We build optical measuring cells and sell them through dealers, who also sell the robot on its own. We need our own six-axis industrial robot arm to carry the 3D scanner round a workpiece.

1. Payload 7 kg including the scanner, with its centre up to 150 mm in front of the tool face and 50 mm off its axis, in any pose.
2. Reach 911 mm, from the base axis to the wrist centre.
3. Speed at least 250°/s on the three large axes and 450°/s on the wrist axes.
4. The base axis turns at least 300° bare, and 150° with scanner and hose fitted.
5. Repeatability ±0.05 mm at the tool face.
6. The scanner is 207 x 320 x 64 mm and 2.6 kg. It mounts by a 42 mm round boss, 26 mm long, with two M5 threads in each of two opposite flanks: 6 and 17 mm from the scanner's face in one, 10 and 21 mm in the other. Its ready-made 35 mm cable hose rises from the bench and must never pull on the scanner.
7. Tool face to ISO 9409-1-31.5-4-M5. Gripper users need an eight-core 24 V connection and two switched air circuits on the forearm.
8. The bench has four M10 threads on a 155 mm square, and two 6 mm pins 110 mm apart, 85 mm ahead of centre.
9. The bare arm, standing upright, is at most 260 mm from side to side, for our transport cradle. Mass is at most 35 kg with scanner and hose.
10. The bare arm is sealed to IP67; dealers place it beside machine tools.
11. Our separate cabinet drives six 200 V servo axes at 1.2 kW mean, through one plug at the rear. If power fails, the arm holds its load, and it knows its position on restart.
12. 4,000 a year. Works cost at most €7,000 without scanner and cabinet.

**Design reasoning**

**What the stretched arm asks**

The worst pose is the arm straight out and level. Reach fixes the links' total length. I put the shoulder axis 50 mm ahead of the base axis, then use 440 mm to the elbow, 35 mm up to the forearm's axis and 420 mm to the wrist centre: 50 + 440 + √(420² + 35²) = 911 mm. The tool face is 80 mm further on, so the load's centre lies √(230² + 50²) = 235 mm from the wrist centre.

My mass estimates are 9 kg for the upper arm, 4 for the elbow, 3.2 for the forearm and 1.3 for the wrist. About the shoulder they give (9 × 0.22 + 4 × 0.44 + 3.2 × 0.65 + 1.3 × 0.88) × 9.81 = 68 N m. The payload adds 7 × 9.81 × 1.097 = 75. The elbow sees 45 from the payload and 12 from the links.

Repeatability decides the reducer. One arc minute of play at 911 mm is 0.27 mm, so ordinary planetary gears are out, above all on the upright axis, where gravity takes up no play. I use strain wave reducers with crossed roller output bearings on all six axes. Errors of any stage ahead of them are divided by 80 or more.

| Axis | Needs, N m | Reducer, rated / peak | Motor's rated torque at the joint, 80% efficiency |
|---|---|---|---|
| J1 | acceleration only | 110 / 178 | 132 |
| J2 | 143 | 140 / 204 | 166 |
| J3 | 57 | 61 / 96 | 132 |
| J4 | 17 | 19 / 29 | 28 |
| J5 | 17 | 19 / 29 | 27 |
| J6 | 3.4 | 9.4 / 23 | 16 |

On J2 to J5 the next smaller reducer fails: J3's size 20 would give J2 only 61 N m, J4's size 17 would give J3 only 19, and J6's size 14 would give J4 and J5 only 9.4. Two motor sizes serve all six axes, 600 W on J1 to J3 and 150 W on J4 to J6, which helps the cost. The reducers are the limit everywhere, so the amplifier caps each axis's current at its reducer's peak.

On J1, payload and links come to about 13.5 kg m² when stretched. 178 / 13.5 = 13 rad/s², which reaches 250°/s in a third of a second, before the motor's own inertia.

Motor speed sets the ratios. J3 at 410°/s needs 68.3 × 80 × 26/24 = 5,920 rpm of 6,000. J6 at 1,000°/s needs 167 × 51 = 8,500 rpm, exactly its motor's limit.

**Where the motors go**

A motor in line with the J2 reducer is simplest. But the reducer ends 104 mm left of centre and the motor is 100 mm long, so with 117 mm on the right the shoulder would be about 320 mm wide. The cradle takes 260. Laying the motor across the turret fails too: under the arm's barrel there are 27 mm, and the motor is 60 mm square. So it lies across the upper arm's column, 127.5 mm from the joint, and drives the reducer by a toothed belt. J3's motor lies under the fork, with its belt up the left tine, and J5's lies across the forearm. The shoulder comes out 235 mm wide.

J1 and J4 must let cables through their middle. Their motors stand beside the axis and drive hollow reducer inputs through spur gears; a tube pressed into the driven link keeps the cables off the fast shaft. J6 has no cables to pass, so motor, reducer and flange stand in line.

Every fork has its drive on the left and its cables on the right. There a hollow stainless stub with a 33 mm bore runs in a thin ball bearing. The fork sides are separate castings, so I can't rely on their bores lining up. The stubs therefore float in 0.4 mm of play until the bearing has centred them; screws and retaining compound then fix them. J2 and J3 take the same stub.

**Castings that open for the harness**

Milling the two upper arm halves from solid would start from about 37 kg of aluminium. At 4,000 a year, gravity die casting in A356 is the cheaper way to hollow links. Base, turret, upper arm, elbow, forearm and wrist body are made so, heat treated, then machined. Most need sand cores for their closed rooms. Walls are mostly 4 to 5 mm with about 1° of draft, and boss faces carry 1 mm to mill off.

Covers, motor housings and motor shields are pressure die cast in A380, and motor caps are moulded in PBT. Shafts are turned and ground from 42CrMo4; the gears are hobbed and induction hardened. Pulleys are turned from 7075, flat plates laser cut, gaskets die cut. Motor kits, brakes, reducers, bearings, belts and seals are bought.

A closed upper arm would be stiffer, but the whole harness would have to be threaded through it. I split it 36 mm right of centre, and the turret at 70 mm, with dowelled metal joints. The harness is laid into the open arm, and only its ends are drawn through the joints.

The J2 reducer is held to the arm by twelve M4 screws on 102 mm. Peak torque puts 204 / (0.051 × 12) = 333 N on each. About 6 kN of clamp at 0.12 friction holds 700. At the foot, the static tilting moment is about 155 N m, or 155 / (2 × 0.155) = 500 N on each of two M10 bolts.

**Cables, air and the scanner's hose**

J4 twists the harness by ±190°. A coil needs room to open, so I leave 434 mm of loose cable along the forearm instead: 190 / 0.434 = 438° per metre, which a life test must confirm. J3's run twists harder, 213 / 0.284 = 750° per metre, and J5's thin wires reach 125 / 0.085 = 1,470. J1's and J2's runs, at 500 and 541, also pass J4's, so the test must cover all five; a run that fails needs more loose length. A guide with a 14 mm bore keeps the bundle off the J5 motor. A 4 mm hose feeds a two-valve block in the forearm, whose air ports are plugged when unused; the eight-pole tool socket sits ahead of it.

The scanner's 35 mm hose can't pass a 33 mm bore, so it runs outside. One holder on a plate at the right shoulder grips it. A second, on an elbow bracket, lets it slide, so that the loop beside the upper arm feeds the wrist. The price is range. With the hose fitted, the controller keeps J1 within -120° to +60° and J2 within -45° to +50° of upright, and narrows the other axes too.

**Stopping, holding and restarting**

Each motor has a spring-closed brake. J2's 2 N m holds 2 × 101 × 26/24 = 219 N m at the joint. The 1.1 N m brake of J1 and J3 would hold only 120 there, less than the load, so J2 gets its own. J3 holds 95 against 57, J5 27 against 17. Four C cells in the base keep the encoders' turn counts.

J1 to J3 have jacketed stop bolts half a degree past the bare arm's software limits. They are sized for peak torque and payload, not for an overrun at full speed; a struck bolt is replaced. A runaway arm could break its bolt and hit someone: J1 at 370°/s brings ½ × 13.5 × 6.46² = 280 J, and its bolt's jacket yields only 2 mm. ISO 10218-1 asks that stops catch the arm stretched, at full speed and with 7 kg; the bolts alone miss that. So crush blocks must go ahead of them. Their length has to be worked out, with the force that bolts and castings then bear, and costs some range. J4 to J6 have no stops.

**Assembly and service**

Motors are built on the bench. The turret with its J1 reducer goes on the base, and the J1 motor follows from below. The upper arm comes next with its J2 drive and the J3 motor, then elbow, forearm and wrist as one unit. Harness, right half, right cheek, batteries and covers follow; scanner and hose come last.

The J3 and J5 belts lie behind covers. The J2 belt does not: right cheek and right half must come off. The J1 motor needs the robot off its bench. I accept both for the narrow shoulder and the closed base.

**Check against the brief**

1. Payload: met at rest in any pose, missed for work that keeps J2 moving near the level. Stretched level with 7 kg, J2 stands at 143 N m against 140 rated, and J3 at 57 against 61, on masses still to be weighed. Rated is for the average load while a reducer turns. At rest, J2's 143 counts against the motor's 166 and the reducer's peak of 204, so the arm may stay there as far as torque goes. The motor's heat in the closed arm is to be tested; a long rest can go to the brake, which holds 219. Work that swings J2 only close to that pose would average over 140 and wear the reducer early, so this stays open: J2 needs a stronger reducer or lighter links, or may the manual rule such work out? With the scanner and its hose fitted, J2 leans at most 50° and carries 2.7 kg, so it sees about 80 and may rest anywhere. The tilting loads on the output bearings are to be tested.
2. Reach: met by the bare arm, 911 mm. Missed with the hose fitted: J2 stops at 50° and the level reach is 50 + 440 × sin 50° + 421 = 808 mm. More needs a longer hose loop and new tests; are 808 mm enough for the measuring cells?
3. Speed: met, 310°/s at the slowest large axis and 545°/s at the slowest wrist axis. Stretched level with 7 kg, J2 has only 204 - 143 = 61 N m left to accelerate, so it gets up to speed slowly there.
4. Base turn: met dressed, 180°. Bare it is 340° before the crush blocks, which may take 40 at most; to be checked once their length is known.
5. Repeatability: to be tested.
6. Scanner: the adapter fits its boss and threads. Hose slack at the soft limits is to be tested.
7. Socket, air and tool face: met, with eight poles at 24 V, two valves, and four M5 threads on 31.5 mm. A locating pin pressed into the tool face would stand 4.5 mm out, and each tool would need a hole for it. ISO 9409-1 has an open hole there, so the 5 mm pin is bonded into the scanner adapter and slides into the face.
8. Bench: met, four 11 mm holes on 155 mm and two reamed 6 mm pin holes, 110 mm apart and 85 mm ahead of centre.
9. Width met, 235 mm. Mass met by estimate, 30.6 kg; to be weighed.
10. IP67: gaskets, shaft seals and sealed seams are there; to be tested.
11. Supply: 200 V and one rear plug met. The motors' ratings add up to 2.25 kW, so the 1.2 kW mean is to be tested on the measuring cycle. Holding met at rest; how far the arm runs on when the brakes alone catch it at speed has to be worked out. Position is kept by the cells, whose life is to be tested.
12. Cost: not costed; the parts list has to be priced against the €7,000 before release. Cast links, two motor sizes and the shared stub serve it.

The model below lacks the crush blocks. It can't be released until they are in; the reach with the hose and J2's work near the level wait for the buyer's answer.

design.py (build123d, millimetres) builds the pieces and their assembly, and ends with product, the parts list, where each made piece names the folder of its shop programs. Part 1 of 4:

FILE: design.py
"""Six-axis industrial robot arm, 7 kg payload and 911 mm reach, carrying an optical 3D scanner.

Each link is drawn in its own frame: X forward, Y to the robot's left, Z up, with all axes at zero.
The left side of every fork carries the drive, the right side the cables.
"""
import math
from collections import defaultdict
from functools import cache
from types import SimpleNamespace as Sizes
from typing import NamedTuple

from build123d import *


def polar(radius, angle, centre=(0, 0)):
    return (centre[0] + radius * math.cos(math.radians(angle)), centre[1] + radius * math.sin(math.radians(angle)))


def bolt_circle(count, diameter, first=0, centre=(0, 0)):
    return [polar(diameter / 2, first + k * 360 / count, centre) for k in range(count)]


def corners(du, dv, centre=(0, 0)):
    return [(centre[0] + a * du, centre[1] + b * dv) for a, b in ((1, -1), (1, 1), (-1, 1), (-1, -1))]


# ---------------------------------------------------------------- axes
SHOULDER = (50, 330)  # J2, forward of J1 and above the foot
UPPER_ARM, ELBOW_OFFSET, FOREARM, FLANGE = 440, 35, 420, 80
POSE = {"J1": 0, "J2": 3, "J3": -6, "J4": -32, "J5": 61, "J6": -28}
RANGE = {"J1": (-170, 170), "J2": (-100, 145), "J3": (-70, 213), "J4": (-190, 190), "J5": (-125, 125), "J6": (-360, 360)}
# These are the bare arm's ranges, with the forearm square. The controller narrows them where the outline grows:
ROLLED_LIMITS = {"J3": (-67, 205)}  # with J4 more than 3 degrees off 0 or 180, for the forearm's corners
# With scanner and conduit fitted it keeps every axis, jogged or programmed, within these: J3 for the bracket, J5 for the scanner,
# the others so that the conduit stays slack whatever the angles are together.
CELL_LIMITS = {"J1": (-120, 60), "J2": (-45, 50), "J3": (-67, 198), "J4": (-100, 20), "J5": (-103, 103), "J6": (-150, 10)}
SPEED = {"J1": 370, "J2": 310, "J3": 410, "J4": 550, "J5": 545, "J6": 1000}
OVERRUN = 0.5  # degrees past the software limit at which a buffer meets its stop
ELBOW, ROLL, WRIST = (0, UPPER_ARM), (0, ELBOW_OFFSET), (FOREARM, 0)

# ---------------------------------------------------------------- shop sizes
WALL, ARM_WALL, COVER_WALL, STOCK, LEAD_IN = 4, 5, 2.5, 1, 0.5
DRAFT = math.tan(math.radians(1))
# The A356 castings are solution treated, quenched and aged to T6 before they are machined.
EDGE_BREAK = 0.3  # on the cut edges of castings that a hand meets; milled, but left undrawn
SKIM = 0.4  # milled off cast faces that run close to each other
SEAT_PLAY, JOURNAL_PRESS = 0.02, 0.005  # a fixed outer ring is bonded into its aluminium seat with retaining compound, and a floating one slides in H7; journals are k5
WAVE_WASHER = (1.2, 0.5)  # free and fitted height, behind each floating bearing
BOND, SHRINK = 0.03, 0.0015  # play of a bonded seat; a stator's interference for each mm of its diameter
GASKET, SEAM = 0.5, 0.4  # free and squeezed
# Pilots, metal-to-metal faces and screws that pass through a wall are sealed with anaerobic sealant, which is no piece here
INDEX_LINE = (1.8, 0.6)  # width and depth of the witness lines, which meet at each axis's zero
PITCH = {2: 0.4, 2.5: 0.45, 3: 0.5, 4: 0.7, 5: 0.8, 6: 1, 8: 1.25, 10: 1.5, 16: 1.5}
CLEARANCE = {2: 2.4, 2.5: 2.9, 3: 3.4, 4: 4.5, 5: 5.5, 6: 6.6, 10: 11}
COUNTERBORE = {2.5: 5.5, 3: 6.5, 4: 8, 5: 9.5, 10: 21}
CAP_HEAD = {2: (3.8, 1.5), 2.5: (4.5, 2), 3: (5.5, 2.5), 4: (7, 3), 5: (8.5, 4), 6: (10, 5)}  # ISO 4762: head, key

# ---------------------------------------------------------------- servo motors: shaft along +Z, flange face at 0
MOTORS = {
    60: Sizes(body=60, pcd=70, screw=4, tie=3, rib=7.5, pilot=(50, 6), seal=(12, 22, 4), front="6901", rear="6800", stator=(54, 35), stack=(-11, -59), tooth=4.8, yoke=2.6,
              end=-69, journal=-64, hub=15, tail=8, brake=(50, 16), brake_pcd=42, brake_screw=3, seat=(10, 8, 17), key=3, end_screw=4, cap=55),
    40: Sizes(body=39.4, pcd=46, screw=3, tie=2.5, rib=6, pilot=(30, 5), seal=(10, 19, 3), front="6800", rear="688", stator=(35, 21), stack=(-8, -34), tooth=2.9, yoke=1.6,
              end=-44, journal=-39, hub=12, tail=7, brake=(32, 12), brake_pcd=26, brake_screw=2, seat=(8, 6, 12), key=2, end_screw=3, cap=37.6),
}
MOTOR_FLANGE, SHIELD, BEARING_STOP, BOARD_GAP, CAP_WALL, POLE_SHOE = 4, 4, 1, 5, 1.8, 1.2
BOARD_D, BOARD_T, BOARD_HOLES = 31, 1.6, [(0, 12), (0, -12)]
MAGNET, MAGNET_HOLDER = (6, 2.5), Sizes(d=8, pin=3, pin_length=4, stand_off=3, rim=1.5)  # brass keeps the magnet's field off the steel shaft
BRAKE_PILOT = (17, 1)
TIE_POST = Sizes(spot=(0, MOTORS[40].end - SHIELD / 2), stud=2.5, across=4, length=22)  # stands in the wrist stub, and holds the J6 leads
ENCODER_PINS = ("+5V", "GND", "BAT", "A", "B", "SCREEN")
POWER_PLUG, POWER_MOUTH = "Micro-Fit 1x4", (13.1, 4.1)  # latched, 600 V; the socket's earth pin is bonded to the stator
BRAKE_PLUG, BRAKE_MOUTH = "JST PA 2", (6.2, 5.5)  # latched
POWER_SOCKET, BRAKE_SOCKET = (14.6, 7.4), (7.6, 6.9)  # outer sizes
BEARINGS = {"688": (8, 16, 5), "6700": (10, 15, 4), "6800": (10, 19, 5), "6901": (12, 24, 6), "6704": (20, 27, 4), "6806": (30, 42, 7), "6808": (40, 52, 7)}

# ---------------------------------------------------------------- hat-type strain wave reducers: hat face at 0, circular spline toward +Z
# The gear sets are catalogue sizes; rings and bolt circles are made to the robot maker's order. Size 17 is the flat type.
# Torques are at the joint, in N m: rated is the gear set's limit for the average load, peak its limit for starting and stopping.
J6_HAT_HOLES = [p for p in bolt_circle(8, 63) if abs(p[1]) > 1]  # none at the ring's two flats
FRAMES = {
    25: dict(od=110, hat_holes=bolt_circle(12, 102, 15), hat_screw=4, ring=21, spline=86, pcd=76, count=12, screw=5, length=38, teeth=(63, 12)),
    20: dict(od=90, hat_holes=bolt_circle(12, 83, 15), hat_screw=3, ring=14, spline=70, pcd=62, count=12, screw=4, length=27, teeth=(51, 9)),
    17: dict(od=78, hat_holes=bolt_circle(8, 71, 22.5), hat_screw=3, ring=11, spline=60, pcd=52, count=12, screw=3, length=18, teeth=(43, 6)),
    14: dict(od=70, hat_holes=J6_HAT_HOLES, hat_screw=3, ring=15, spline=54, pcd=47, count=8, screw=3, length=21, teeth=(36, 6)),
}
REDUCERS = {
    "J1": Sizes(size=25, ratio=80, bore=33, bearing="6806", rated=110, peak=178, **FRAMES[25]),
    "J2": Sizes(size=25, ratio=100, bore=15, bearing="6901", rated=140, peak=204, **FRAMES[25]),
    "J3": Sizes(size=20, ratio=80, bore=15, bearing="6901", rated=61, peak=96, **FRAMES[20]),
    "J4": Sizes(size=17, ratio=80, bore=23, bearing="6704", rated=19, peak=29, **FRAMES[17]),
    "J5": Sizes(size=17, ratio=80, bore=12, bearing="6700", rated=19, peak=29, **FRAMES[17]),
    "J6": Sizes(size=14, ratio=50, bore=8, bearing=None, rated=9.4, peak=23, **FRAMES[14]),
}
HAT, GENERATOR_BACK = 2.5, 2.5  # thickness of the hat's brim; wave generator behind the spline's face

# ---------------------------------------------------------------- input stages
GEARS = {"J1": Sizes(motor=60, module=1, pinion=46, wheel=50, width=8, pinion_width=14, bore=26, tube=(24, 21), tube_length=68),
         "J4": Sizes(motor=40, module=0.8, pinion=35, wheel=40, width=6, pinion_width=10, bore=17, tube=(16, 14), tube_length=42)}
BELTS = {"J2": Sizes(motor=60, small=24, large=26, length=380, width=9), "J3": Sizes(motor=60, small=24, large=26, length=475, width=9),
         "J5": Sizes(motor=40, small=16, large=18, length=360, width=6)}
BELT_PITCH, BELT_LINE, BELT_BACK, GROOVE, GROOVE_DEPTH = 5, 0.57, 1.6, 3.2, 2.2  # HTD 5M
GROOVE_FLARE, TOOTH_TIP = 6, 0.48  # each flank's angle, and the radius at its top
PULLEY_WIDTH, PULLEY_FLANGE, END_WASHER = {60: 12.4, 40: 9.4}, 1.6, 14
CENTRES = {j: g.module * (g.pinion + g.wheel) / 2 for j, g in GEARS.items()} | {j: (b.length - BELT_PITCH * (b.small + b.large) / 2) / 2 for j, b in BELTS.items()}
# A stub floats in its cheek until its bearing has centred it; its screws and retaining compound in the gap then fix it.
STUB = Sizes(flange=60, thick=3, journal=39.98, neck=42, play=0.4, end_play=0.6, bore=33, pcd=52)
STUBS = {"Hollow": Sizes(reach=11, sunk=4.5, screw=4, count=6, first=28), "Wrist": Sizes(reach=7, sunk=0, screw=3, count=4, first=15)}  # flange to the link's face, and on to its bearing
STUB_SEAL, WRIST_SEAL = (STUB.neck, BEARINGS["6808"][1], 4), Sizes(bore=60, stretch=1.4, d=68, groove=3)
# The stop bolts bear four times what peak torque and payload press on them; one that has been struck at speed is replaced.
BUFFERS = {8: Sizes(head=14, core=10, collar=18, sunk=2.5, thread=12, groove=9), 10: Sizes(head=20, core=13, collar=23, sunk=2.5, thread=15, groove=12)}
BUFFER_PLAY = 0.5
STOPS = {"J1": Sizes(radius=68, angle=0, stud=8), "J2": Sizes(radius=51, angle=270, stud=10), "J3": Sizes(radius=36, angle=58, stud=8)}

# ---------------------------------------------------------------- base
FOOT, FOOT_HEIGHT, FOOT_HOLES, BASE_TOP = 190, 18, corners(77.5, 77.5), 170
BASE_RADIUS, BASE_BACK, BASE_SIDE, BASE_BOX_TOP = 85.5, -93, 86, 143
BASE_REAR_BOX = [(*p, 8) for p in corners(38, 52, (-50, 0))]
BASE_SIDE_BOXES = [[(*p, 8) for p in box] for box in (corners(50, 36.5, (0, 44.5)), corners(30, 33, (0, -47.5)))]
DECK = (118, 143)
DECK_BOSS, DECK_HAUNCH = 46, Sizes(radius=70, depth=10)  # the cone under the deck carries the arm's tilting moment past the reducer's seat
BASE_SEAT = Sizes(ledge=20, size=(134, 128))  # milled for connector plate and battery cover
REAR_PILLARS, SIDE_PILLARS = (-50, 50), (-46, 46)  # take the screws of connector plate and battery cover
J1_HAT, J1_MOTOR = 175, (0, -CENTRES["J1"])
J1_PORT, J1_PORT_SEAT, DRAINS, FOOT_DOWELS = (0, 129), -85.5, [(y, DECK[1] + 3.2) for y in (-18, 18)], [(85, 55), (85, -55)]
J1_PLATE = Sizes(plan=[(23, -23, 7), (37, -2, 7), (37, 23, 7), (-37, 23, 7), (-37, -2, 7), (-23, -23, 7)], thick=4, holes=corners(37, 11, (0, 9)), slot=0)
BATTERY_CASE, BATTERY_CENTRE, CELL = (60, 58), (0, 78), (26.2, 50)  # LR14 cells
BATTERY_COVER, BATTERY_SCREWS = (94, 112), corners(40, 49)
PANEL, PANEL_WINDOW, PANEL_CENTRE = (100, 106, 5), (74, 78), (0, 76)
PANEL_SCREWS, MAIN_SOCKET, AIR_INLET, EARTH_SCREW, BASE_POST = corners(44, 46), (-14, 0), (25, 22), (26, -6), (15, -28)
MAIN_SOCKET_SCREWS, CONTACTS, CONTACT_PITCH = corners(16, 41.5), (6, 14), 4.2  # bulkhead housing, size 10 B
BOTTOM_RECESS, BOTTOM_SHEET = 6.5, 4
BOTTOM_PLATE = [(46, -82, 10), (77, -28, 10), (77, 28, 10), (46, 82, 10), (-46, 82, 10), (-82, 48, 10), (-82, -48, 10), (-46, -82, 10)]
BOTTOM_BOSSES = [(76, 25), (76, -25), (55, -60), (-56, -59)]
BOTTOM_SCREWS = BOTTOM_BOSSES + [(64, 59), (46, 81), (0, 87), (-46, 81), (-63, 66), (-84, 45), (-84, -45), (-25, -88), (25, -88)]

# ---------------------------------------------------------------- turret; rows: z, back, front, half width, corner along X, corner along Y, fullness, lean
TURRET_ROWS = [(170, -82, 82, 82, 78, 78, 0.55, 0), (185, -82, 84, 87, 76, 78, 0.58, 0), (209, -80, 89, 98, 64, 74, 0.62, 0), (240, -72, 98, 108, 42, 58, 0.68, 3),
               (285, -49, 108, 115, 28, 42, 0.6, 11)]
CHEEK = Sizes(radius=68.5, width=117, corner=(28, 39), fullness=0.5, lean=21)
TURRET_FOOT, TURRET_FLOOR, TURRET_GAP, TURRET_SEAM, CHEEK_SEAM = 171, 236, 78, -70, -98
TURRET_SLOPES = [(-100, 222), (-30, TURRET_FLOOR), (48, TURRET_FLOOR), (100, 181)]
# The robot is lifted by M8 eyebolts in the bosses on both sides, with the slings led up round the folded arm.
LIFTING_BOSS, LIFTING_BOSS_END, SADDLE_HOLES = (4, 182), 106, corners(15, 15, (-4, 0))
CHEEK_COVER_FOOT = 214  # a blunt edge where the cover runs out
CHEEK_COVER_SCREWS = [polar(56, 25, SHOULDER), polar(56, 125, SHOULDER), (-50, 254), (84, 252), (10, 221)]
CHEEK_SCREWS, CHEEK_DOWELS = [(-52, 226), (56, 219), (-24, 180), (28, 180)], [(-38, 228), (42, 228)]
CHEEK_RIBS = (100, 40, 90, 90)  # the way from each upper screw and dowel to the saddle
SCREW_WELL = 15  # the wall round a sunk screw, which shuts its hole off from the cables' room
CHEEK_CAP, CHEEK_CAP_SCREWS, GREASE_PORT = (88, 114), bolt_circle(4, 76, 45, SHOULDER), polar(25, 90, SHOULDER)
ZERO_MARKS, ZERO_MARK_ARC = {"Arm": [(65.3, 69), (65.2, 76.5)], "Turret": [(67.2, 78.5), (66.9, 83)]}, (-8, 18)  # radius, y; degrees above the front
J2_HAT, J2_STOP_BOSS = 66, -96

# ---------------------------------------------------------------- upper arm
ARM_ROWS = [(-8, -62, 61, 73, 40, 50, 0.66, 0), (30, -66, 61, 73, 40, 50, 0.66, 0), (70, -68, 53, 73, 38, 48, 0.68, 0), (120, -69, 46, 73, 35, 46, 0.72, 0),
            (188, -70, 40, 73, 35, 46, 0.72, 0), (208, -70, 39, 77, 42, 48, 0.68, 0), (222, -70, 38, 90, 50, 58, 0.6, 1), (234, -70, 37, 102, 50, 64, 0.62, 2),
            (250, -71, 35, 108.5, 42, 58, 0.76, 3), (274, -71, 34, 110, 34, 52, 0.87, 6), (320, -66, 37, 110, 34, 52, 0.86, 7)]
TINE = Sizes(radius=51.5, width=109, corner=(36, 51), fullness=0.86, lean=7)
BARREL, ARM_SEAM, FORK_GAP, TINE_SEAM = (66.5, 77), -36, 57, 90
BARREL_WALL = 16  # the end that holds the stop groove
CROTCH = [(-80, 302), (-10, 319), (60, 304)]
SCOOP = Sizes(rows=[(-12, 150, 0), (100, 82, 0), (130, 82, 22)], tilt=17, start=(37.5, 228))  # rows: height, radius, set-back
FOREARM_BED = Sizes(start=(-69, 283.5), slope=39, width=110, corner=8)
TINE_SLANT, TINE_LENGTH, ARM_GATE = 83, 170, (-15, 180)
BELT_SLANT = 83.8  # sets the J3 motor midway between the walls under the crotch
J2_MOTOR, J3_MOTOR = polar(CENTRES["J2"], 95), polar(-CENTRES["J3"], BELT_SLANT, ELBOW)
J3_MOTOR_SCREWS = bolt_circle(4, MOTORS[60].pcd, BELT_SLANT + 45, J3_MOTOR)
BARREL_FLOOR, J2_PULLEY_RELIEF = J2_HAT - 9, 48  # the cast face inside the barrel, and the spot face on it behind the pulley
J2_PLATE, J2_PLATE_SEAT = Sizes(size=(72, 96), thick=4, holes=corners(29, 39), slot=4), 40
J3_HAT, J3_MOTOR_SEAT, J3_PORT, BELT_TAKE_UP = 55, 84, polar(24.5, 90, ELBOW), 4
J3_MOTOR_POCKET = Sizes(centre=polar(-1, BELT_SLANT, J3_MOTOR), size=(63 + BELT_TAKE_UP, 61))
J3_CORNER_RELIEFS = [[(*polar(41, BELT_SLANT + s * a, J3_MOTOR), 2.5) for a in (35, 51)] for s in (1, -1)]  # cast for the motor flange's upper corners, where no cutter reaches
TINE_SCREW_RAYS = [(TINE_SLANT + a, ELBOW) for a in (-90, 0, 90)] + [(TINE_SLANT + a, polar(-TINE_LENGTH, TINE_SLANT, ELBOW)) for a in (90, 180, 270)]
TINE_SCREWS = [polar(42, *ray) for ray in TINE_SCREW_RAYS]
COLUMN_SCREWS, SCREW_NOTCH = [(37.5, 118), (30, 205), (-61, 118), (-62, 205), (-16, 313)], (16.4, 8.4)
BARREL_SCREWS, ARM_DOWELS = [polar(58, a) for a in (20, 185, 270)], [(-62, 141), polar(58, 320)]

# ---------------------------------------------------------------- elbow housing; outline: x, z, radius
ELBOW_OUTLINE = [(48, -30, 18), (70, -12, 10), (74, 79, 6), (-32, 79, 6), (-60, -42, 6)]
ELBOW_HALF, ELBOW_TOP, ELBOW_FRONT, ELBOW_NECK = 54, 83, 87, 94
ELBOW_BACK, ELBOW_SLANT = 38, 13
ELBOW_COVER_CENTRE, ELBOW_COVER_HALF = (0, 9.5), (53.5, 67)
ELBOW_COVER_SCREWS = corners(46, 60, ELBOW_COVER_CENTRE)
J4_HAT, J4_MOTOR, J4_PAD = 92, (0, ELBOW_OFFSET - CENTRES["J4"]), 60
J4_PORT = (70, 0)
J2_STUB, J3_STUB = SKIM - BARREL[1] - STUBS["Hollow"].reach, -ELBOW_HALF - STUBS["Hollow"].reach
J4_PLATE = Sizes(size=(64, 42), thick=3, holes=[(26, 0), (-26, 0)], slot=0)
BRACKET_SCREWS = corners(10, 10, (55, -30))

# ---------------------------------------------------------------- forearm; rows: x, bottom, top, half width, corners, fullness
FOREARM_ROWS = [(87, -48, 48, 47.5, 38, 38, 0.55, 0), (97, -49, 49, 48, 32, 32, 0.57, 0), (108, -50, 50, 48, 14, 14, 0.6, 0), (118, -50, 50, 48, 2, 2, 0.6, 0),
                (185, -50, 50, 48, 2, 2, 0.6, 0), (215, -49.6, 49.6, 48, 2, 2, 0.6, 0), (300, -47, 47, 48, 2, 2, 0.6, 0)]
FOREARM_TIP = Sizes(radius=43.5, width=48, corner=(2, 2), fullness=0.6, lean=0)
FOREARM_BACK, FOREARM_SIDE, FOREARM_TOP, WRIST_GAP, WRIST_CROTCH, WRIST_CHEEK_START = 88, 47, 49, 33, 340, 313
COVER_START, COVER_JOINT = 118, 185
CHEEK_STEP, CHEEK_STRIP = WRIST_CHEEK_START - 0.2, Sizes(thick=2, gap=1.2, half=45.5)  # foam between the forearm's step and the wrist cheek
LONG_COVER_SCREWS = [polar(36.5, a, WRIST) for a in (-90, 0, 90)] + [(x, s * z) for x, z in ((305, 40), (191, 42)) for s in (1, -1)]
SHORT_COVER_SCREWS = corners(27, 42, (151.5, 0))
WRIST_CHEEK_SCREWS, WRIST_CHEEK_DOWELS = [(321, 34), (321, -34), (333, 18), (333, -18)], [(333, 31), (333, -31)]
AIR_PORTS = [(136 + 11 * k, -17) for k in range(4)] + [(141.5 + 11 * k, -6) for k in range(3)]
PORT_PANELS, PORT_PANEL_DEPTH = [((152.5, -27), (40, 7)), ((152.5, 4), (28, 7)), ((126, -13), (7, 15))], 0.6  # the sunk fields round the ports
PORT_SLEEVE = 8  # the manifold's ports reach through the wall
TOOL_SOCKET, VALVE_SCREWS = (195, -4), [(135, 12), (170, 12)]
VALVES, VALVE_SOCKET, VALVE_INLET = ((131, 175), (-22, 18), (21, 43)), (181, 0, 25), (178, 13, 33)
J5_HAT, J5_MOTOR, J5_MOTOR_SEAT, J5_PORT = 24.5, (FOREARM - CENTRES["J5"], 0), 42, polar(19, 0, WRIST)

# ---------------------------------------------------------------- wrist; profile: radius, y
WRIST_PROFILE = [(0, -33), (37, -33), (37.5, -7), (40.5, -3), (40.5, 0), (40, 25.5), (0, 25.5)]
WRIST_SIDE, WRIST_NOSE, J6_HAT, J6_MOTOR_SEAT, J6_SPIGOT = 32, 44, 47, 42.5, 56
J6_POCKET, J6_DOWEL, J6_INDEX = Sizes(size=(41, 43), corner=5.2, cast_corner=11, floor=-12), polar(REDUCERS["J6"].pcd / 2, 270), 98
TOOL_FLANGE = Sizes(pilot=40, height=6, recess=20, pcd=31.5, pin=5)  # ISO 9409-1-31.5-4-M5

# ---------------------------------------------------------------- cable clips and earth studs: place of the screw
CHEEK_CLIP, TINE_CLIP, COLUMN_CLIPS, COLUMN_CLIP_SEAT = (4, 266), (-9, 361), [(-56.5, 64), (-58.5, 187)], -14
ELBOW_POST, GUIDE_POST, FOREARM_POST, WRIST_CLIP = (4, 11.5), (280, -30), (246, 18.5), (347, -9)
GUIDE = Sizes(bore=14, wall=1.5, width=10, eye=12, floor=2, edge=0.6, post=30)  # keeps the cables that J4 twists off the J5 motor and the floor
BASE_EARTH, TURRET_EARTH, TURRET_EARTH_SEAT = (-40, 39), (24, 276), -89
ARM_EARTH, ELBOW_EARTH, FOREARM_EARTH = (-28, 340), (30, 66), (222, 22)

# ---------------------------------------------------------------- scanner and its conduit
SCANNER, SCANNER_CENTRE, SCANNER_SHELL, ADAPTER_HEIGHT = (207, 320, 64), (-27, 0), 10, 64
SCANNER_EAVES, SCANNER_FACET = 10, [(-100, 33, 1), (-72, 31, 1), (-52, 55, 1), (-100, 55, 1)]  # the plates overhang its back; the sunk facet in each flank
CONDUIT, CONDUIT_ENTRY = 35, (-58, 321)
CONDUIT_PLAY = 2  # the conduit slides in the elbow holder, so that the loop beside the upper arm feeds the wrist
SHOULDER_HOLDER, SHOULDER_PLATE_Y = (50, -184, 332), -124
SHOULDER_PLATE_SCREWS, HOLDER_SCREWS = [(50, 364), (72, 302)], [(11, 0), (-11, 0)]
BRACKET = Sizes(thick=10, lift=4, holder=31)
BRACKET_PLAN = [(37, -12), (37, -55), (110, -55), (112, -170), (166, -170), (166, -116), (146, -48), (120, -48), (111, -43), (96, -27), (84, -12)]  # passes between tine and forearm
ELBOW_HOLDER, ELBOW_HOLDER_TURN = (139, -143), 18


# ================================================================ faces to work on
class Side(NamedTuple):
    """A face of a piece: its plane, and whether it looks along the plane's normal (1) or against it (-1)."""
    plane: Plane
    way: int

    def at(self, point=(0, 0), lift=0):
        return Location(Plane(self.plane.from_local_coords((*point, self.way * lift)), self.plane.x_dir, self.plane.z_dir * self.way))

    def spots(self, points, lift=0):
        return [self.at(p, lift) for p in points]

    def lifted(self, lift):
        return Side(self.plane.offset(self.way * lift), self.way)


def left(y):
    return Side(Plane.XZ.offset(-y), -1)


def right(y):
    return Side(Plane.XZ.offset(-y), 1)


def top(z):
    return Side(Plane.XY.offset(z), 1)


def bottom(z):
    return Side(Plane.XY.offset(z), -1)


def front(x):
    return Side(Plane.YZ.offset(x), 1)


def back(x):
    return Side(Plane.YZ.offset(x), -1)


ELBOW_REAR = Side(Plane.YZ.rotated((0, ELBOW_SLANT, 0)).offset(-ELBOW_BACK), -1)
ELBOW_EARTH_SEAT = ELBOW_REAR.lifted(-6)
GUIDE_SEAT = right(J5_MOTOR_SEAT - STOCK - GUIDE.post)


# ================================================================ bodies
def outline(circles, inset=0):
    """A band drawn taut round circles (u, v, radius), listed anticlockwise."""
    discs = [(Vector(u, v), max(r - inset, 0.5), max(inset + 0.5 - r, 0)) for u, v, r in circles]
    normals = []
    for a, b in zip(circles, circles[1:] + circles[:1]):
        normals.append(math.atan2(b[1] - a[1], b[0] - a[0]) - math.acos((a[2] - b[2]) / math.dist(a[:2], b[:2])))
    arcs = []
    for k, (centre, radius, shift) in enumerate(discs):
        start, turn = normals[k - 1], (normals[k] - normals[k - 1]) % math.tau
        ways = [Vector(math.cos(start + f * turn), math.sin(start + f * turn)) for f in (0, 0.5, 1)]
        centre -= ways[1] * (shift / math.cos(turn / 2) if shift else 0)
        arcs.append([centre + way * radius for way in ways])
    return Wire([e for a, b in zip(arcs, arcs[1:] + arcs[:1]) for e in (Edge.make_three_point_arc(*a), Edge.make_line(a[2], b[0]))])


def oblong(width, height, radius, centre=(0, 0)):
    return [(*p, radius) for p in corners(width / 2 - radius, height / 2 - radius, centre)]


def slab(side, circles, profile, smooth=False):
    """A loft of one outline through (lift, inset) levels over a face."""
    return Solid.make_loft([side.lifted(lift).plane * outline(circles, inset) for lift, inset in profile], ruled=not smooth)


def prism(side, circles, height):
    return Solid.extrude(side.plane * Face(outline(circles)), side.plane.z_dir * side.way * height)


def turned(profile):
    """A solid of revolution about Z from (radius, z) corners."""
    points = [p for k, p in enumerate(profile) if math.dist(p, profile[k - 1]) > 1e-6]
    return Solid.revolve(Face(Wire.make_polygon([(r, 0, z) for r, z in points])), 360, Axis.Z)


def bosses(side, points, diameter, length, lean=1.5 * DRAFT):
    """Drafted bosses whose tops lie on a face."""
    boss = turned([(0, 0), (diameter / 2, 0), (diameter / 2 + lean * length, -length), (0, -length)])
    return [at * boss for at in side.spots(points)]


def block(x, y, z):
    return Solid.make_box(x[1] - x[0], y[1] - y[0], z[1] - z[0], Plane((x[0], y[0], z[0])))


def section(z, x0, x1, half, rx, ry, fullness, lean):
    """An outline across a link, with flowing corners; front and back fall away from y = 0 by the draft."""
    edges, tips = [], {}
    for way in (1, -1):
        x = way * (x1 - x0) / 2
        for s in (1, -1):
            a, knee, b = Vector(x - way * DRAFT * (half - ry), s * (half - ry)), Vector(x - way * DRAFT * half, s * half), Vector(x - way * rx, s * half)
            edges += [Edge.make_line((x, 0), a), Edge.make_bezier(a, a + (knee - a) * fullness, b + (knee - b) * fullness, b)]
            tips[way, s] = b
    sides = [Edge.make_line(tips[1, s], tips[-1, s]) for s in (1, -1)]
    wire = Wire([edges[0], edges[1], sides[0], edges[5], edges[4], edges[6], edges[7], sides[1], edges[3], edges[2]])
    return Pos((x0 + x1) / 2, 0, z) * Rot(0, lean, 0) * wire


def even(rows, step=9):
    """Rows at even steps, on curves through the given ones that never overshoot."""
    spans = [math.hypot(b[0] - a[0], max(abs(v - u) for u, v in zip(a[1:5], b[1:5]))) for a, b in zip(rows, rows[1:])]
    rates = [[(v - u) / h for u, v in zip(a, b)] for a, b, h in zip(rows, rows[1:], spans)]
    slopes = [rates[0], *([2 * p * q / (p + q) if p * q > 0 else 0 for p, q in zip(a, b)] for a, b in zip(rates, rates[1:])), rates[-1]]
    out, count = [], round(sum(spans) / step)
    for i in range(count + 1):
        s, k = i * sum(spans) / count, 0
        while k < len(spans) - 1 and s > spans[k]:
            s, k = s - spans[k], k + 1
        t, h = s / spans[k], spans[k]
        out.append([(1 + 2 * t) * (1 - t) ** 2 * a + t * (1 - t) ** 2 * h * p + t * t * (3 - 2 * t) * b + t * t * (t - 1) * h * q
                    for a, b, p, q in zip(rows[k], rows[k + 1], slopes[k], slopes[k + 1])])
    return out


def flowing(rows, centre, end, wall=0):
    """A link's skin, lofted along Z and revolved round the joint at its end; with a wall, the room inside it."""
    last = [(z, x - end.radius, x + end.radius, end.width, *end.corner, end.fullness, end.lean) for x, z in (polar(-16, 90 - end.lean, centre), centre)]
    rows, inner = rows + last, []
    for k, (z, x0, x1, half, rx, ry, fullness, lean) in enumerate(rows):
        a, b = rows[max(k - 1, 0)], rows[min(k + 1, len(rows) - 1)]
        side = wall * math.hypot(1, (b[3] - a[3]) / (b[0] - a[0]))
        inner.append((z, x0 + wall, x1 - wall, half - side, rx - wall, ry - side, fullness, lean))
    sections = [section(*row) for row in even(inner)]
    axis = Axis((centre[0], 0, centre[1]), (0, -1, 0))
    half_face = Face(sections[-1]).split(Plane.YZ.offset(centre[0]))
    return Solid.make_loft(sections).fuse(Solid.revolve(half_face, 180, axis), glue=True, tol=1e-4).solid()


def between(y0, y1):
    """Keeps what lies between two planes across Y."""
    add(block((-600, 600), (y0, y1), (-600, 600)), mode=Mode.INTERSECT)


# ================================================================ machined features
# Each cuts the part that is being built and enters itself in CUTS, from which the programs are written.
# "over" is how far metal may stand above the face there.
CUTS = []


def cut(kind, side, points, tool, **sizes):
    CUTS.append(Sizes(kind=kind, side=side, points=list(points), **sizes))
    add([at * tool for at in side.spots(points)], mode=Mode.SUBTRACT)


def faced(side):
    cut("face", side, [(0, 0)], block((-700, 700), (-700, 700), (0, 50)))


def bored(side, points, d, depth, fit=False, over=0):
    """A round pocket; a fit is fine bored and has a lead-in."""
    r, lead = d / 2, LEAD_IN * fit
    cut("bore", side, points, turned([(0, over), (r + lead, over), (r + lead, 0), (r, -lead), (r, -depth), (0, -depth)]), d=d, depth=depth, fit=fit, over=over)


def spigot(side, point, d, outer, over):
    """A flat seat round a pilot that is left standing."""
    cut("spigot", side, [point], turned([(d / 2, 0), (outer / 2, 0), (outer / 2, over), (d / 2, over)]), d=d, outer=outer, depth=0, over=over)


def pocketed(side, points, size, radius, depth, over=0, angle=0):
    """A rectangular pocket with round corners, or a slot."""
    shape = oblong(*size, radius) if size[1] > 2 * radius else [(s * (size[0] / 2 - radius), 0, radius) for s in (1, -1)]
    tool = Rot(0, 0, side.way * angle) * prism(top(-depth), shape, depth + over)
    cut("pocket", side, points, tool, size=size, radius=radius, depth=depth, over=over, angle=side.way * angle)


def recessed(side, circles, width, over):
    """A flat seat of a given width inside an outline."""
    cut("recess", side, [(0, 0)], prism(top(0), circles, over), circles=circles, width=width, depth=0, over=over)


def edges_broken(side, drop=1):
    """A chamfer on the square edges of a face and of its large openings; drop is the lowest step beside them."""
    CUTS.append(Sizes(kind="edge break", side=side, drop=drop))


def mouths_broken(side, points, across, length=0):
    """The same where the recesses above a level open into a curved or drafted skin."""
    CUTS.append(Sizes(kind="mouth break", side=side, points=list(points), across=across, length=length))


def index_line(side, centre, angle, start, end):
    width, depth = INDEX_LINE
    pocketed(side, [polar((start + end) / 2, angle, centre)], (end - start, width), width / 2, depth, angle=angle)


def stop_place(joint, centre=(0, 0)):
    return polar(STOPS[joint].radius, STOPS[joint].angle, centre)


def stop_angles(joint, sense):
    """Where the two round faces that a joint's buffer meets are centred."""
    stop = STOPS[joint]
    past = OVERRUN - math.degrees(BUFFER_PLAY / stop.radius)
    return [stop.angle + sense * (limit + way * past) for limit, way in zip(RANGE[joint], (-1, 1))]


def grooved(side, joint, sense):
    """The arc in which a joint's buffer runs."""
    radius, buffer, (start, end) = STOPS[joint].radius, BUFFERS[STOPS[joint].stud], sorted(stop_angles(joint, sense))
    width = buffer.head + 2 * BUFFER_PLAY
    ends = [(*polar(radius, side.way * a), 0) for a in (start, (start + end) / 2, end)]
    with BuildSketch() as track:
        SlotArc(Edge.make_three_point_arc(*ends), width)
    tool = Solid.extrude(track.face(), (0, 0, -buffer.groove))
    cut("groove", side, [(0, 0)], tool, radius=radius, angles=sorted((side.way * start, side.way * end)), width=width, depth=buffer.groove, over=0)


def drill_point(d):
    return d / 2 * math.tan(math.radians(20))


def drilled(side, points, d, depth, over=0):
    tool = turned([(0, over), (d / 2, over), (d / 2, -depth), (0, -depth - drill_point(d))])
    cut("drill", side, points, tool, d=d, depth=depth, over=over)


def tapped(side, points, size, depth, over=0):
    core, deep = size - PITCH[size], depth + 2 * PITCH[size]
    tool = turned([(0, over), (size / 2, over), (size / 2, -depth), (core / 2, -depth), (core / 2, -deep), (0, -deep - drill_point(core))])
    cut("tap", side, points, tool, d=size, depth=depth, core=core, deep=deep, over=over)


def reamed(side, points, d, depth):
    core, deep = round(d - 0.2, 1), depth + 1
    tool = turned([(0, 0), (d / 2, 0), (d / 2, -depth), (core / 2, -depth), (core / 2, -deep), (0, -deep - drill_point(core))])
    cut("ream", side, points, tool, d=d, depth=depth, core=core, deep=deep, over=0)


def counterbored(side, points, size, grip, over):
    """Holes for screws whose heads bear on the face."""
    r, head, depth = CLEARANCE[size] / 2, COUNTERBORE[size], grip + 0.5
    tool = turned([(0, over), (head / 2, over), (head / 2, 0), (r, 0), (r, -depth), (0, -depth - drill_point(2 * r))])
    cut("counterbore", side, points, tool, d=2 * r, head=head, depth=depth, over=over)


def countersunk(side, points, size, grip):
    r, head, depth = CLEARANCE[size] / 2, 2.24 * size, grip + 0.5  # ISO 10642
    tool = turned([(0, 0), (head / 2, 0), (r, r - head / 2), (r, -depth), (0, -depth - drill_point(2 * r))])
    cut("countersink", side, points, tool, d=2 * r, head=head, depth=depth, over=0)


def bearing_seat(side, point, number, through=0, proud=0, floating=False):
    """A seat whose shoulder touches the outer ring only; a floating ring slides in it against a wave washer."""
    bore, od, width = BEARINGS[number]
    depth = width - proud + WAVE_WASHER[1] * floating
    bored(side, [point], od if floating else od + SEAT_PLAY, depth, fit=True)
    bored(side.lifted(-depth), [point], od - (4 if od - bore > 10 else 2), through or 1)


def stub_screws(kind, centre=(0, 0)):
    return bolt_circle(STUBS[kind].count, STUB.pcd, STUBS[kind].first, centre)


def stub_seat(kind, side, point, wall, over=STOCK + 0.5):
    bored(side, [point], STUB.flange + 1, 0, over=over)
    bored(side, [point], STUB.neck + STUB.play, wall + 0.5, fit=True)
    tapped(side, stub_screws(kind, point), STUBS[kind].screw, wall + 1.5)


def buffer_seat(side, joint, centre=(0, 0), behind=None):
    """The collar's seat and the thread, which is cut from behind where the tap has no room to run out."""
    stud = STOPS[joint].stud
    buffer = BUFFERS[stud]
    bored(side, [stop_place(joint, centre)], buffer.collar + 0.3, buffer.sunk)
    tapped(behind or side.lifted(-buffer.sunk), [stop_place(joint, centre)], stud, buffer.thread + 4.5)


def shifted(points, centre, turn=0):
    return [polar(math.hypot(*p), math.degrees(math.atan2(p[1], p[0])) + turn, centre) for p in points]


def spline_holes(joint, centre=(0, 0), motor=None):
    """The circular spline's bolt circle, less the two screws where a pinion runs."""
    r = REDUCERS[joint]
    holes = bolt_circle(r.count, r.pcd, 0 if joint == "J2" else 180 / r.count, centre)
    return [p for p in holes if not motor or math.dist(p, motor) > r.pcd / 3]


# ================================================================ base
@cache
def base_casting():
    box = [(10, 0), (BASE_BOX_TOP - 5, 1.6), (BASE_BOX_TOP - 1.5, 3), (BASE_BOX_TOP, 6)]
    ceiling, pad = DECK[1] - 7, [(-4, 0), (DECK[1], -2)]
    with BuildPart() as room:
        add(turned([(0, -3), (BASE_RADIUS - WALL, -3), (BASE_RADIUS - WALL - 3, ceiling), (0, ceiling)]))
        add(slab(top(0), BASE_REAR_BOX, [(-3, WALL), (ceiling, WALL + 1.8)]))
        add([slab(top(0), side, [(-3, WALL), (ceiling, WALL + 1.8)]) for side in BASE_SIDE_BOXES])
        add(slab(top(0), oblong(120, 20, 3, (0, BASE_SIDE + 6)), pad), mode=Mode.SUBTRACT)
        add(slab(top(0), oblong(20, 120, 3, (BASE_BACK - 6, 0)), pad), mode=Mode.SUBTRACT)
        add([slab(top(0), oblong(26, 22, 4, (x, BASE_SIDE)), pad) for x in SIDE_PILLARS], mode=Mode.SUBTRACT)
        add([slab(top(0), oblong(28, 20, 4, (BASE_BACK, y)), pad) for y in REAR_PILLARS], mode=Mode.SUBTRACT)
        add(bosses(bottom(-4), BOTTOM_BOSSES, 8, DECK[1], 0.7 * DRAFT), mode=Mode.SUBTRACT)
        for plan in ([(0, 0, DECK_BOSS), (-37, -50, 8), (37, -50, 8)], oblong(54, 44, 4, (0, -64))):
            add(slab(top(0), plan, [(DECK[0] - STOCK, 0), (DECK[1], -1)]), mode=Mode.SUBTRACT)
        add(turned([(0, ceiling - DECK_HAUNCH.depth), (DECK_BOSS, ceiling - DECK_HAUNCH.depth), (DECK_HAUNCH.radius, ceiling), (0, ceiling)]), mode=Mode.SUBTRACT)
        add(bosses(bottom(DECK[0] - STOCK), [BASE_EARTH], 11, 22), mode=Mode.SUBTRACT)
        add(slab(top(0), BOTTOM_PLATE, [(-3, 0), (BOTTOM_RECESS - STOCK, 0.5)]))
    with BuildPart() as part:
        add(slab(top(0), oblong(FOOT, FOOT, 14), [(-STOCK, 0), (FOOT_HEIGHT - 3, 0.5), (FOOT_HEIGHT - 1, 1.3), (FOOT_HEIGHT, 3.5)]))
        add(turned([(0, 10), (BASE_RADIUS, 10), (BASE_RADIUS - 3.5, BASE_TOP + STOCK), (0, BASE_TOP + STOCK)]))
        add([slab(top(0), BASE_REAR_BOX, [(-STOCK, -0.2), *box[1:]]), *(slab(top(0), side, box) for side in BASE_SIDE_BOXES)])
        add(room.part, mode=Mode.SUBTRACT)
        add(turned([(0, DECK[1]), (74, DECK[1]), (77, DECK[1] + 3), (78, BASE_TOP + 2), (0, BASE_TOP + 2)]), mode=Mode.SUBTRACT)
        add(slab(top(0), oblong(23, 16, 3, (-STOPS["J1"].radius - 0.5, 0)), [(DECK[1] - 2, -1), (BASE_TOP + STOCK, 0)]))
    return part.part


@cache
def make_base():
    r, gear = REDUCERS["J1"], GEARS["J1"]
    seat, stop = J1_HAT - r.length, STOPS["J1"]
    buffer, pad = BUFFERS[stop.stud], (0, BASE_SEAT.ledge + BASE_SEAT.size[1] / 2)
    with BuildPart() as part:
        add(base_casting())
        faced(bottom(0))
        pocketed(bottom(DECK[0]), [(0, -6.5)], (96, 108), 10.5, 0, over=STOCK + 0.5)
        pocketed(bottom(DECK[0]), [(0, -58.7)], (63, 41), 10.5, 0, over=STOCK + 0.5)
        bored(bottom(DECK[0]), [J1_MOTOR], MOTORS[60].pilot[0], seat + 1 - DECK[0], fit=True)
        counterbored(bottom(seat - 11), spline_holes("J1", motor=J1_MOTOR), 5, 11, seat - 11 - DECK[0])
        tapped(bottom(DECK[0]), shifted(J1_PLATE.holes, J1_MOTOR) + [BASE_EARTH], 4, 9.5)
        recessed(bottom(BOTTOM_RECESS), [(x, y, radius + 0.5) for x, y, radius in BOTTOM_PLATE], 34, BOTTOM_RECESS)
        tapped(bottom(BOTTOM_RECESS), BOTTOM_SCREWS, 3, 7.5)
        reamed(bottom(0), FOOT_DOWELS, 6, 10)  # for the cell's locating pins
        faced(top(BASE_TOP))
        bored(top(DECK[1]), [(0, 0)], r.spline, DECK[1] - seat, fit=True)
        bored(top(seat), [(0, 0)], gear.module * gear.wheel + 6, gear.width + 2)
        bearing_seat(top(seat - gear.width - 2), (0, 0), r.bearing, through=2.5, floating=True)
        for angle in stop_angles("J1", 1):
            bored(top(BASE_TOP), [polar(stop.radius, angle)], buffer.head + 2 * BUFFER_PLAY, buffer.groove)
        index_line(top(BASE_TOP), (0, 0), 180, 78, 85)
        drilled(bottom(0), FOOT_HOLES, CLEARANCE[10], FOOT_HEIGHT + 0.5)
        bored(top(FOOT_HEIGHT - 1), FOOT_HOLES, COUNTERBORE[10], 0, over=2)
        for side in (bottom(0), top(FOOT_HEIGHT), top(BASE_TOP)):
            edges_broken(side)
        pocketed(back(BASE_BACK), [pad], BASE_SEAT.size, 10.5, 0, over=4)
        pocketed(back(BASE_BACK), [PANEL_CENTRE], PANEL_WINDOW, 9, 15)
        tapped(back(BASE_BACK), shifted(PANEL_SCREWS, PANEL_CENTRE), 4, 8.5)
        bored(back(3 - BASE_RADIUS), DRAINS, 6, 13)  # empty the well round the reducer
        bored(right(J1_PORT_SEAT), [J1_PORT], 10, 0, over=3)
        tapped(right(J1_PORT_SEAT), [J1_PORT], 6, 14.5)
        pocketed(left(BASE_SIDE), [pad], BASE_SEAT.size, 10.5, 0, over=4)
        pocketed(left(BASE_SIDE), [BATTERY_CENTRE], (BATTERY_CASE[0] + 1,) * 2, 9, 13)
        tapped(left(BASE_SIDE), shifted(BATTERY_SCREWS, BATTERY_CENTRE), 4, 8.5)
        tapped(left(BASE_SIDE), shifted(CASE_SCREWS, BATTERY_CENTRE), 3, 7.5)
        for side in (back(BASE_BACK), left(BASE_SIDE)):
            mouths_broken(side, [(0, BASE_SEAT.ledge)], 1, BASE_SEAT.size[0])
    return part.part


# ================================================================ turret
@cache
def turret_skin(wall=0):
    return flowing(TURRET_ROWS, SHOULDER, CHEEK, wall)


@cache
def turret_gap(grow=0):
    """The room between the cheeks, in which the upper arm swings."""
    with BuildPart() as part:
        with BuildSketch(Plane.XZ) as profile:
            Polygon(*[(x - grow * (x > 0) / 2, z - grow) for x, z in TURRET_SLOPES], (140, TURRET_SLOPES[-1][1] - grow), (140, 420), (-100, 420), align=None)
            fillet(profile.vertices().filter_by(lambda v: abs(v.Y - TURRET_FLOOR + grow) < 0.1), 25 - grow)
        extrude(amount=TURRET_GAP + grow, both=True)
        fillet([e for e in part.edges() if abs(e.center().Y) > TURRET_GAP - 1 and e.center().Z < 240 and e.center().X < 100], 19 + grow)
    return part.part

@cache
def turret_room():
    with BuildPart() as part:
        add(turret_skin(WALL))
        add(turret_gap(WALL), mode=Mode.SUBTRACT)
        add(block((-120, 120), (-120, 120), (160, J1_HAT + 12)), mode=Mode.SUBTRACT)
        add(bosses(left(125), [SHOULDER], 134, 47, 0) + bosses(top(J1_HAT + 21), [(0, 0)], 32, 12), mode=Mode.SUBTRACT)
        add(bosses(right(J2_STUB - STOCK), [SHOULDER], 80, 8) + bosses(right(-TURRET_GAP - 7), [CHEEK_CLIP], 11, 5), mode=Mode.SUBTRACT)
        add(bosses(right(J2_STOP_BOSS), [stop_place("J2", SHOULDER)], 22, 16, 0.25) + bosses(right(TURRET_EARTH_SEAT - STOCK), [TURRET_EARTH], 11, 10), mode=Mode.SUBTRACT)
        add(bosses(right(CHEEK_SEAM - 20), CHEEK_COVER_SCREWS[:4], 13, 40, 0), mode=Mode.SUBTRACT)
        add([prism(right(TURRET_SEAM + 18), [(*bolt, 7), (*dowel, 5.5)], 30) for bolt, dowel in zip(CHEEK_SCREWS, CHEEK_DOWELS)], mode=Mode.SUBTRACT)
        add([prism(right(TURRET_SEAM + 18), [(*p, 2.5), (*polar(26, a, p), 2.5)], 29) for p, a in zip(CHEEK_SCREWS[:2] + CHEEK_DOWELS, CHEEK_RIBS)], mode=Mode.SUBTRACT)
        add(bosses(right(CHEEK_SEAM - 20), CHEEK_SCREWS[:2], SCREW_WELL, 40, 0), mode=Mode.SUBTRACT)
        add(prism(right(CHEEK_SEAM + 13), [(*CHEEK_COVER_SCREWS[4], 5), (CHEEK_COVER_SCREWS[4][0], 190, 4)], 20), mode=Mode.SUBTRACT)
        add(block((-90, 110), (-130, CHEEK_SEAM + 3), (190, 254)) - prism(right(-90), [(-20, 252, 29), (52, 252, 29)], 50), mode=Mode.SUBTRACT)
    return part.part


@cache
def turret_outside():
    with BuildPart() as part:
        add(turret_skin())
        add(turret_gap(), mode=Mode.SUBTRACT)
        add(bosses(left(LIFTING_BOSS_END), [LIFTING_BOSS], 16, 26, 0.1) + bosses(right(CHEEK_SEAM - 2), [LIFTING_BOSS], 16, 20, 0.1))
    return part.part


@cache
def turret_shell():
    return turret_outside() - turret_room()


@cache
def turret_casting():
    with BuildPart() as part:
        add(turret_shell())
        between(TURRET_SEAM - STOCK, 130)
    return part.part


@cache
def make_turret():
    j1, j2 = REDUCERS["J1"], REDUCERS["J2"]
    seat, heads, (cap, cap_seat) = J2_HAT + j2.length, J2_HAT + j2.ring + 5, CHEEK_CAP
    with BuildPart() as part:
        add(turret_casting())
        faced(right(TURRET_SEAM))
        tapped(right(TURRET_SEAM), CHEEK_SCREWS, 5, 13.5)
        reamed(right(TURRET_SEAM), CHEEK_DOWELS, 6, 9)
        bored(right(TURRET_GAP + SKIM), [SHOULDER], 2 * CHEEK.radius + 1, 0, over=STOCK + SKIM)
        bored(right(TURRET_GAP), [SHOULDER], j2.od + 3, heads - TURRET_GAP)
        bored(right(heads), [SHOULDER], j2.spline, seat - heads, fit=True)
        bearing_seat(right(seat), SHOULDER, j2.bearing, floating=True)
        faced(bottom(TURRET_FOOT))
        bored(bottom(TURRET_FOOT), [(0, 0)], j1.od, J1_HAT - TURRET_FOOT, fit=True)
        bearing_seat(bottom(J1_HAT), (0, 0), j1.bearing, through=2)
        bored(bottom(J1_HAT + 9), [(0, 0)], GEARS["J1"].tube[0], 12.5, fit=True)
        tapped(bottom(J1_HAT), j1.hat_holes, 4, 13.5)
        buffer_seat(bottom(TURRET_FOOT), "J1")
        index_line(bottom(TURRET_FOOT), (0, 0), 180, 78, 85)
        bored(left(cap_seat), [SHOULDER], cap + 0.6, 0, over=4)
        counterbored(left(seat + 4.5), spline_holes("J2", SHOULDER), 5, 4.5, cap_seat - seat - 4.5)
        tapped(left(cap_seat), CHEEK_CAP_SCREWS, 3, 7.2)
        tapped(left(cap_seat), [GREASE_PORT], 6, 12)
        bored(left(LIFTING_BOSS_END), [LIFTING_BOSS], 17, 0, over=15)
        tapped(left(LIFTING_BOSS_END), [LIFTING_BOSS], 8, 14)
        tapped(top(TURRET_FLOOR), SADDLE_HOLES, 4, WALL + 1.5)
        for side in (right(TURRET_GAP + SKIM), bottom(TURRET_FOOT), left(LIFTING_BOSS_END)):
            edges_broken(side)
    return part.part


@cache
def turret_cheek_casting():
    with BuildPart() as part:
        add(turret_shell())
        between(CHEEK_SEAM - STOCK, TURRET_SEAM + STOCK)
    return part.part


@cache
def make_turret_cheek():
    with BuildPart() as part:
        add(turret_cheek_casting())
        faced(left(TURRET_SEAM))
        reamed(left(TURRET_SEAM), CHEEK_DOWELS, 6.02, 8)
        bored(left(-TURRET_GAP - SKIM), [SHOULDER], 2 * CHEEK.radius + 1, 0, over=STOCK + SKIM)
        faced(bottom(TURRET_FOOT))
        faced(right(CHEEK_SEAM))
        stub_seat("Hollow", right(J2_STUB), SHOULDER, -J2_STUB - TURRET_GAP)
        tapped(right(-TURRET_GAP - 6 - STOCK), [CHEEK_CLIP], 4, 8.5)
        bored(right(TURRET_EARTH_SEAT), [TURRET_EARTH], 13, 0, over=STOCK + 0.5)
        tapped(right(TURRET_EARTH_SEAT), [TURRET_EARTH], 4, 6.5)
        buffer_seat(left(-TURRET_GAP - SKIM), "J2", SHOULDER, right(J2_STOP_BOSS))
        tapped(right(CHEEK_SEAM), CHEEK_COVER_SCREWS, 4, 9)
        tapped(right(CHEEK_SEAM), [LIFTING_BOSS], 8, 14)
        drilled(left(TURRET_SEAM), CHEEK_SCREWS, CLEARANCE[5], 8.5)
        bored(right(TURRET_SEAM - 8), CHEEK_SCREWS, COUNTERBORE[5], 0, over=22)
        mouths_broken(right(TURRET_SEAM - 8), CHEEK_SCREWS, COUNTERBORE[5])
        for side in (left(-TURRET_GAP - SKIM), bottom(TURRET_FOOT), right(CHEEK_SEAM)):
            edges_broken(side)
    return part.part


@cache
def cheek_cover_room():
    with BuildPart() as part:
        add(turret_skin(COVER_WALL))
        between(-130, CHEEK_SEAM + 3)
        add(bosses(left(CHEEK_SEAM + 4), CHEEK_COVER_SCREWS, 13, 28) + bosses(left(CHEEK_SEAM + 4), CHEEK_SCREWS[:2], SCREW_WELL, 20), mode=Mode.SUBTRACT)
        add(bosses(left(CHEEK_SEAM - 9), SHOULDER_PLATE_SCREWS, 12, 12), mode=Mode.SUBTRACT)
    return part.part


@cache
def cheek_cover_casting():
    with BuildPart() as part:
        add(turret_skin())
        between(-130, CHEEK_SEAM - SEAM + STOCK / 2)
        add(cheek_cover_room(), mode=Mode.SUBTRACT)
        add(Pos(0, CHEEK_SEAM, CHEEK_COVER_FOOT) * Rot(-10, 0, 0) * block((-120, 120), (-20, 20), (-60, 0)), mode=Mode.SUBTRACT)
    return part.part


@cache
def make_cheek_cover():
    with BuildPart() as part:
        add(cheek_cover_casting())
        faced(left(CHEEK_SEAM - SEAM))
        drilled(left(CHEEK_SEAM - SEAM), CHEEK_COVER_SCREWS, CLEARANCE[4], 3)
        bored(right(CHEEK_SEAM - 3), CHEEK_COVER_SCREWS, COUNTERBORE[4], 0, over=18)
        bored(right(-114), SHOULDER_PLATE_SCREWS, 8, 0, over=4)
        tapped(right(-114), SHOULDER_PLATE_SCREWS, 4, 8.5)
    return part.part


# ================================================================ upper arm
J2_POSTS = shifted(J2_PLATE.holes, J2_MOTOR, 5)


@cache
def arm_skin(wall=0):
    return flowing(ARM_ROWS, ELBOW, TINE, wall)


@cache
def fork_gap(grow=0):
    """The room between the tines."""
    with BuildPart() as part:
        with BuildSketch(Plane.XZ):
            with BuildLine():
                floor = ThreePointArc(*[(x, z - grow) for x, z in CROTCH])
                Polyline(floor @ 1, (CROTCH[2][0], 520), (CROTCH[0][0], 520), floor @ 0)
            make_face()
        extrude(amount=FORK_GAP + grow, both=True)
        fillet(part.edges().filter_by(GeomType.CIRCLE), 12 + grow)
    return part.part


def scoop(grow=0):
    """The hollow in the front of the column that takes the folded forearm."""
    circles = [Pos(r + x, 0, z) * Wire.make_circle(r + grow) for z, r, x in SCOOP.rows]
    return Pos(SCOOP.start[0], 0, SCOOP.start[1]) * Rot(0, -SCOOP.tilt, 0) * Solid.make_loft(circles, ruled=True)


def forearm_bed(grow=0):
    """The slope at the back of the crotch, over which the forearm lies when it is swung right back."""
    bed = FOREARM_BED
    trough = prism(front(-20), oblong(bed.width + 2 * grow, 40 + 2 * grow, bed.corner + grow, (0, 20)), 85)
    return Pos(bed.start[0], 0, bed.start[1]) * Rot(0, -bed.slope, 0) * trough


@cache
def arm_outside():
    radius, half = BARREL
    with BuildPart() as part:
        add(arm_skin())
        add(left(0).at() * Rot(0, 0, 90) * turned([(0, -half), (radius - half * DRAFT, -half), (radius, 0), (radius - half * DRAFT, half), (0, half)]))
        add(fork_gap(), mode=Mode.SUBTRACT)
        add(scoop(), mode=Mode.SUBTRACT)
        add(forearm_bed(), mode=Mode.SUBTRACT)
    return part.part


@cache
def arm_room(wall=ARM_WALL):
    radius, half = BARREL
    with BuildPart() as part:
        add(arm_skin(wall))
        add(left(0).at() * Rot(0, 0, 90) * turned([(0, BARREL_WALL - half), (radius - 5.5, BARREL_WALL - half), (radius - 4.7, ARM_SEAM - 5), (radius - 6, BARREL_FLOOR), (0, BARREL_FLOOR)]))
        add(bosses(left(90), [(0, 0)], 2 * radius - 3, 90 - BARREL_FLOOR, 0) + bosses(right(-90), [(0, 0)], 2 * radius - 3, 90 + BARREL_WALL - half, 0), mode=Mode.SUBTRACT)
        add(fork_gap(ARM_WALL), mode=Mode.SUBTRACT)
        add(scoop(ARM_WALL), mode=Mode.SUBTRACT)
        add(forearm_bed(WALL), mode=Mode.SUBTRACT)
        add(block((-90, 90), (J3_MOTOR_SEAT - STOCK, 120), (200, 510)), mode=Mode.SUBTRACT)
        add([slab(left(J3_MOTOR_SEAT), relief, [(-2 * STOCK, -0.5), (STOCK, 0)]) for relief in J3_CORNER_RELIEFS])
        add(bosses(left(100), [ELBOW], 101, 50, 0), mode=Mode.SUBTRACT)
        add(bosses(right(J3_STUB - STOCK), [ELBOW], 82, 7) + bosses(right(-FORK_GAP - 7), [TINE_CLIP], 11, 5), mode=Mode.SUBTRACT)
        add(bosses(right(-FORK_GAP - 15), [stop_place("J3", ELBOW)], 22, 13) + bosses(right(-FORK_GAP - 7 - STOCK), [ARM_EARTH], 11, 6), mode=Mode.SUBTRACT)
        add(bosses(right(-TINE_SEAM - 22), TINE_SCREWS[:3], 11, 54) + bosses(right(-TINE_SEAM - 22), TINE_SCREWS[3::2], 13, 36), mode=Mode.SUBTRACT)
        add(prism(right(13 - TINE_SEAM), [(*TINE_SCREWS[4], 6), (TINE_SCREWS[4][0], 205, 7)], 35), mode=Mode.SUBTRACT)
        add(bosses(left(ARM_SEAM + 15), COLUMN_SCREWS[:4], 13, 58, 0) + bosses(left(ARM_SEAM + 15), BARREL_SCREWS, 13, 44, 0), mode=Mode.SUBTRACT)
        add(bosses(left(ARM_SEAM + 15), COLUMN_SCREWS[4:], 11, 32) + bosses(left(ARM_SEAM + 13), ARM_DOWELS, 12, 25, 0), mode=Mode.SUBTRACT)
        add(bosses(right(J2_PLATE_SEAT - STOCK), J2_POSTS, 11, 33), mode=Mode.SUBTRACT)
        add([prism(left(COLUMN_CLIP_SEAT), [(x, z, 5), (x - 12, z, 6)], 7) for x, z in COLUMN_CLIPS], mode=Mode.SUBTRACT)
    return part.part


@cache
def arm_shell():
    return arm_outside() - arm_room()


@cache
def upper_arm_casting():
    with BuildPart() as part:
        add(arm_shell())
        between(ARM_SEAM - STOCK, TINE_SEAM + STOCK)
    return part.part
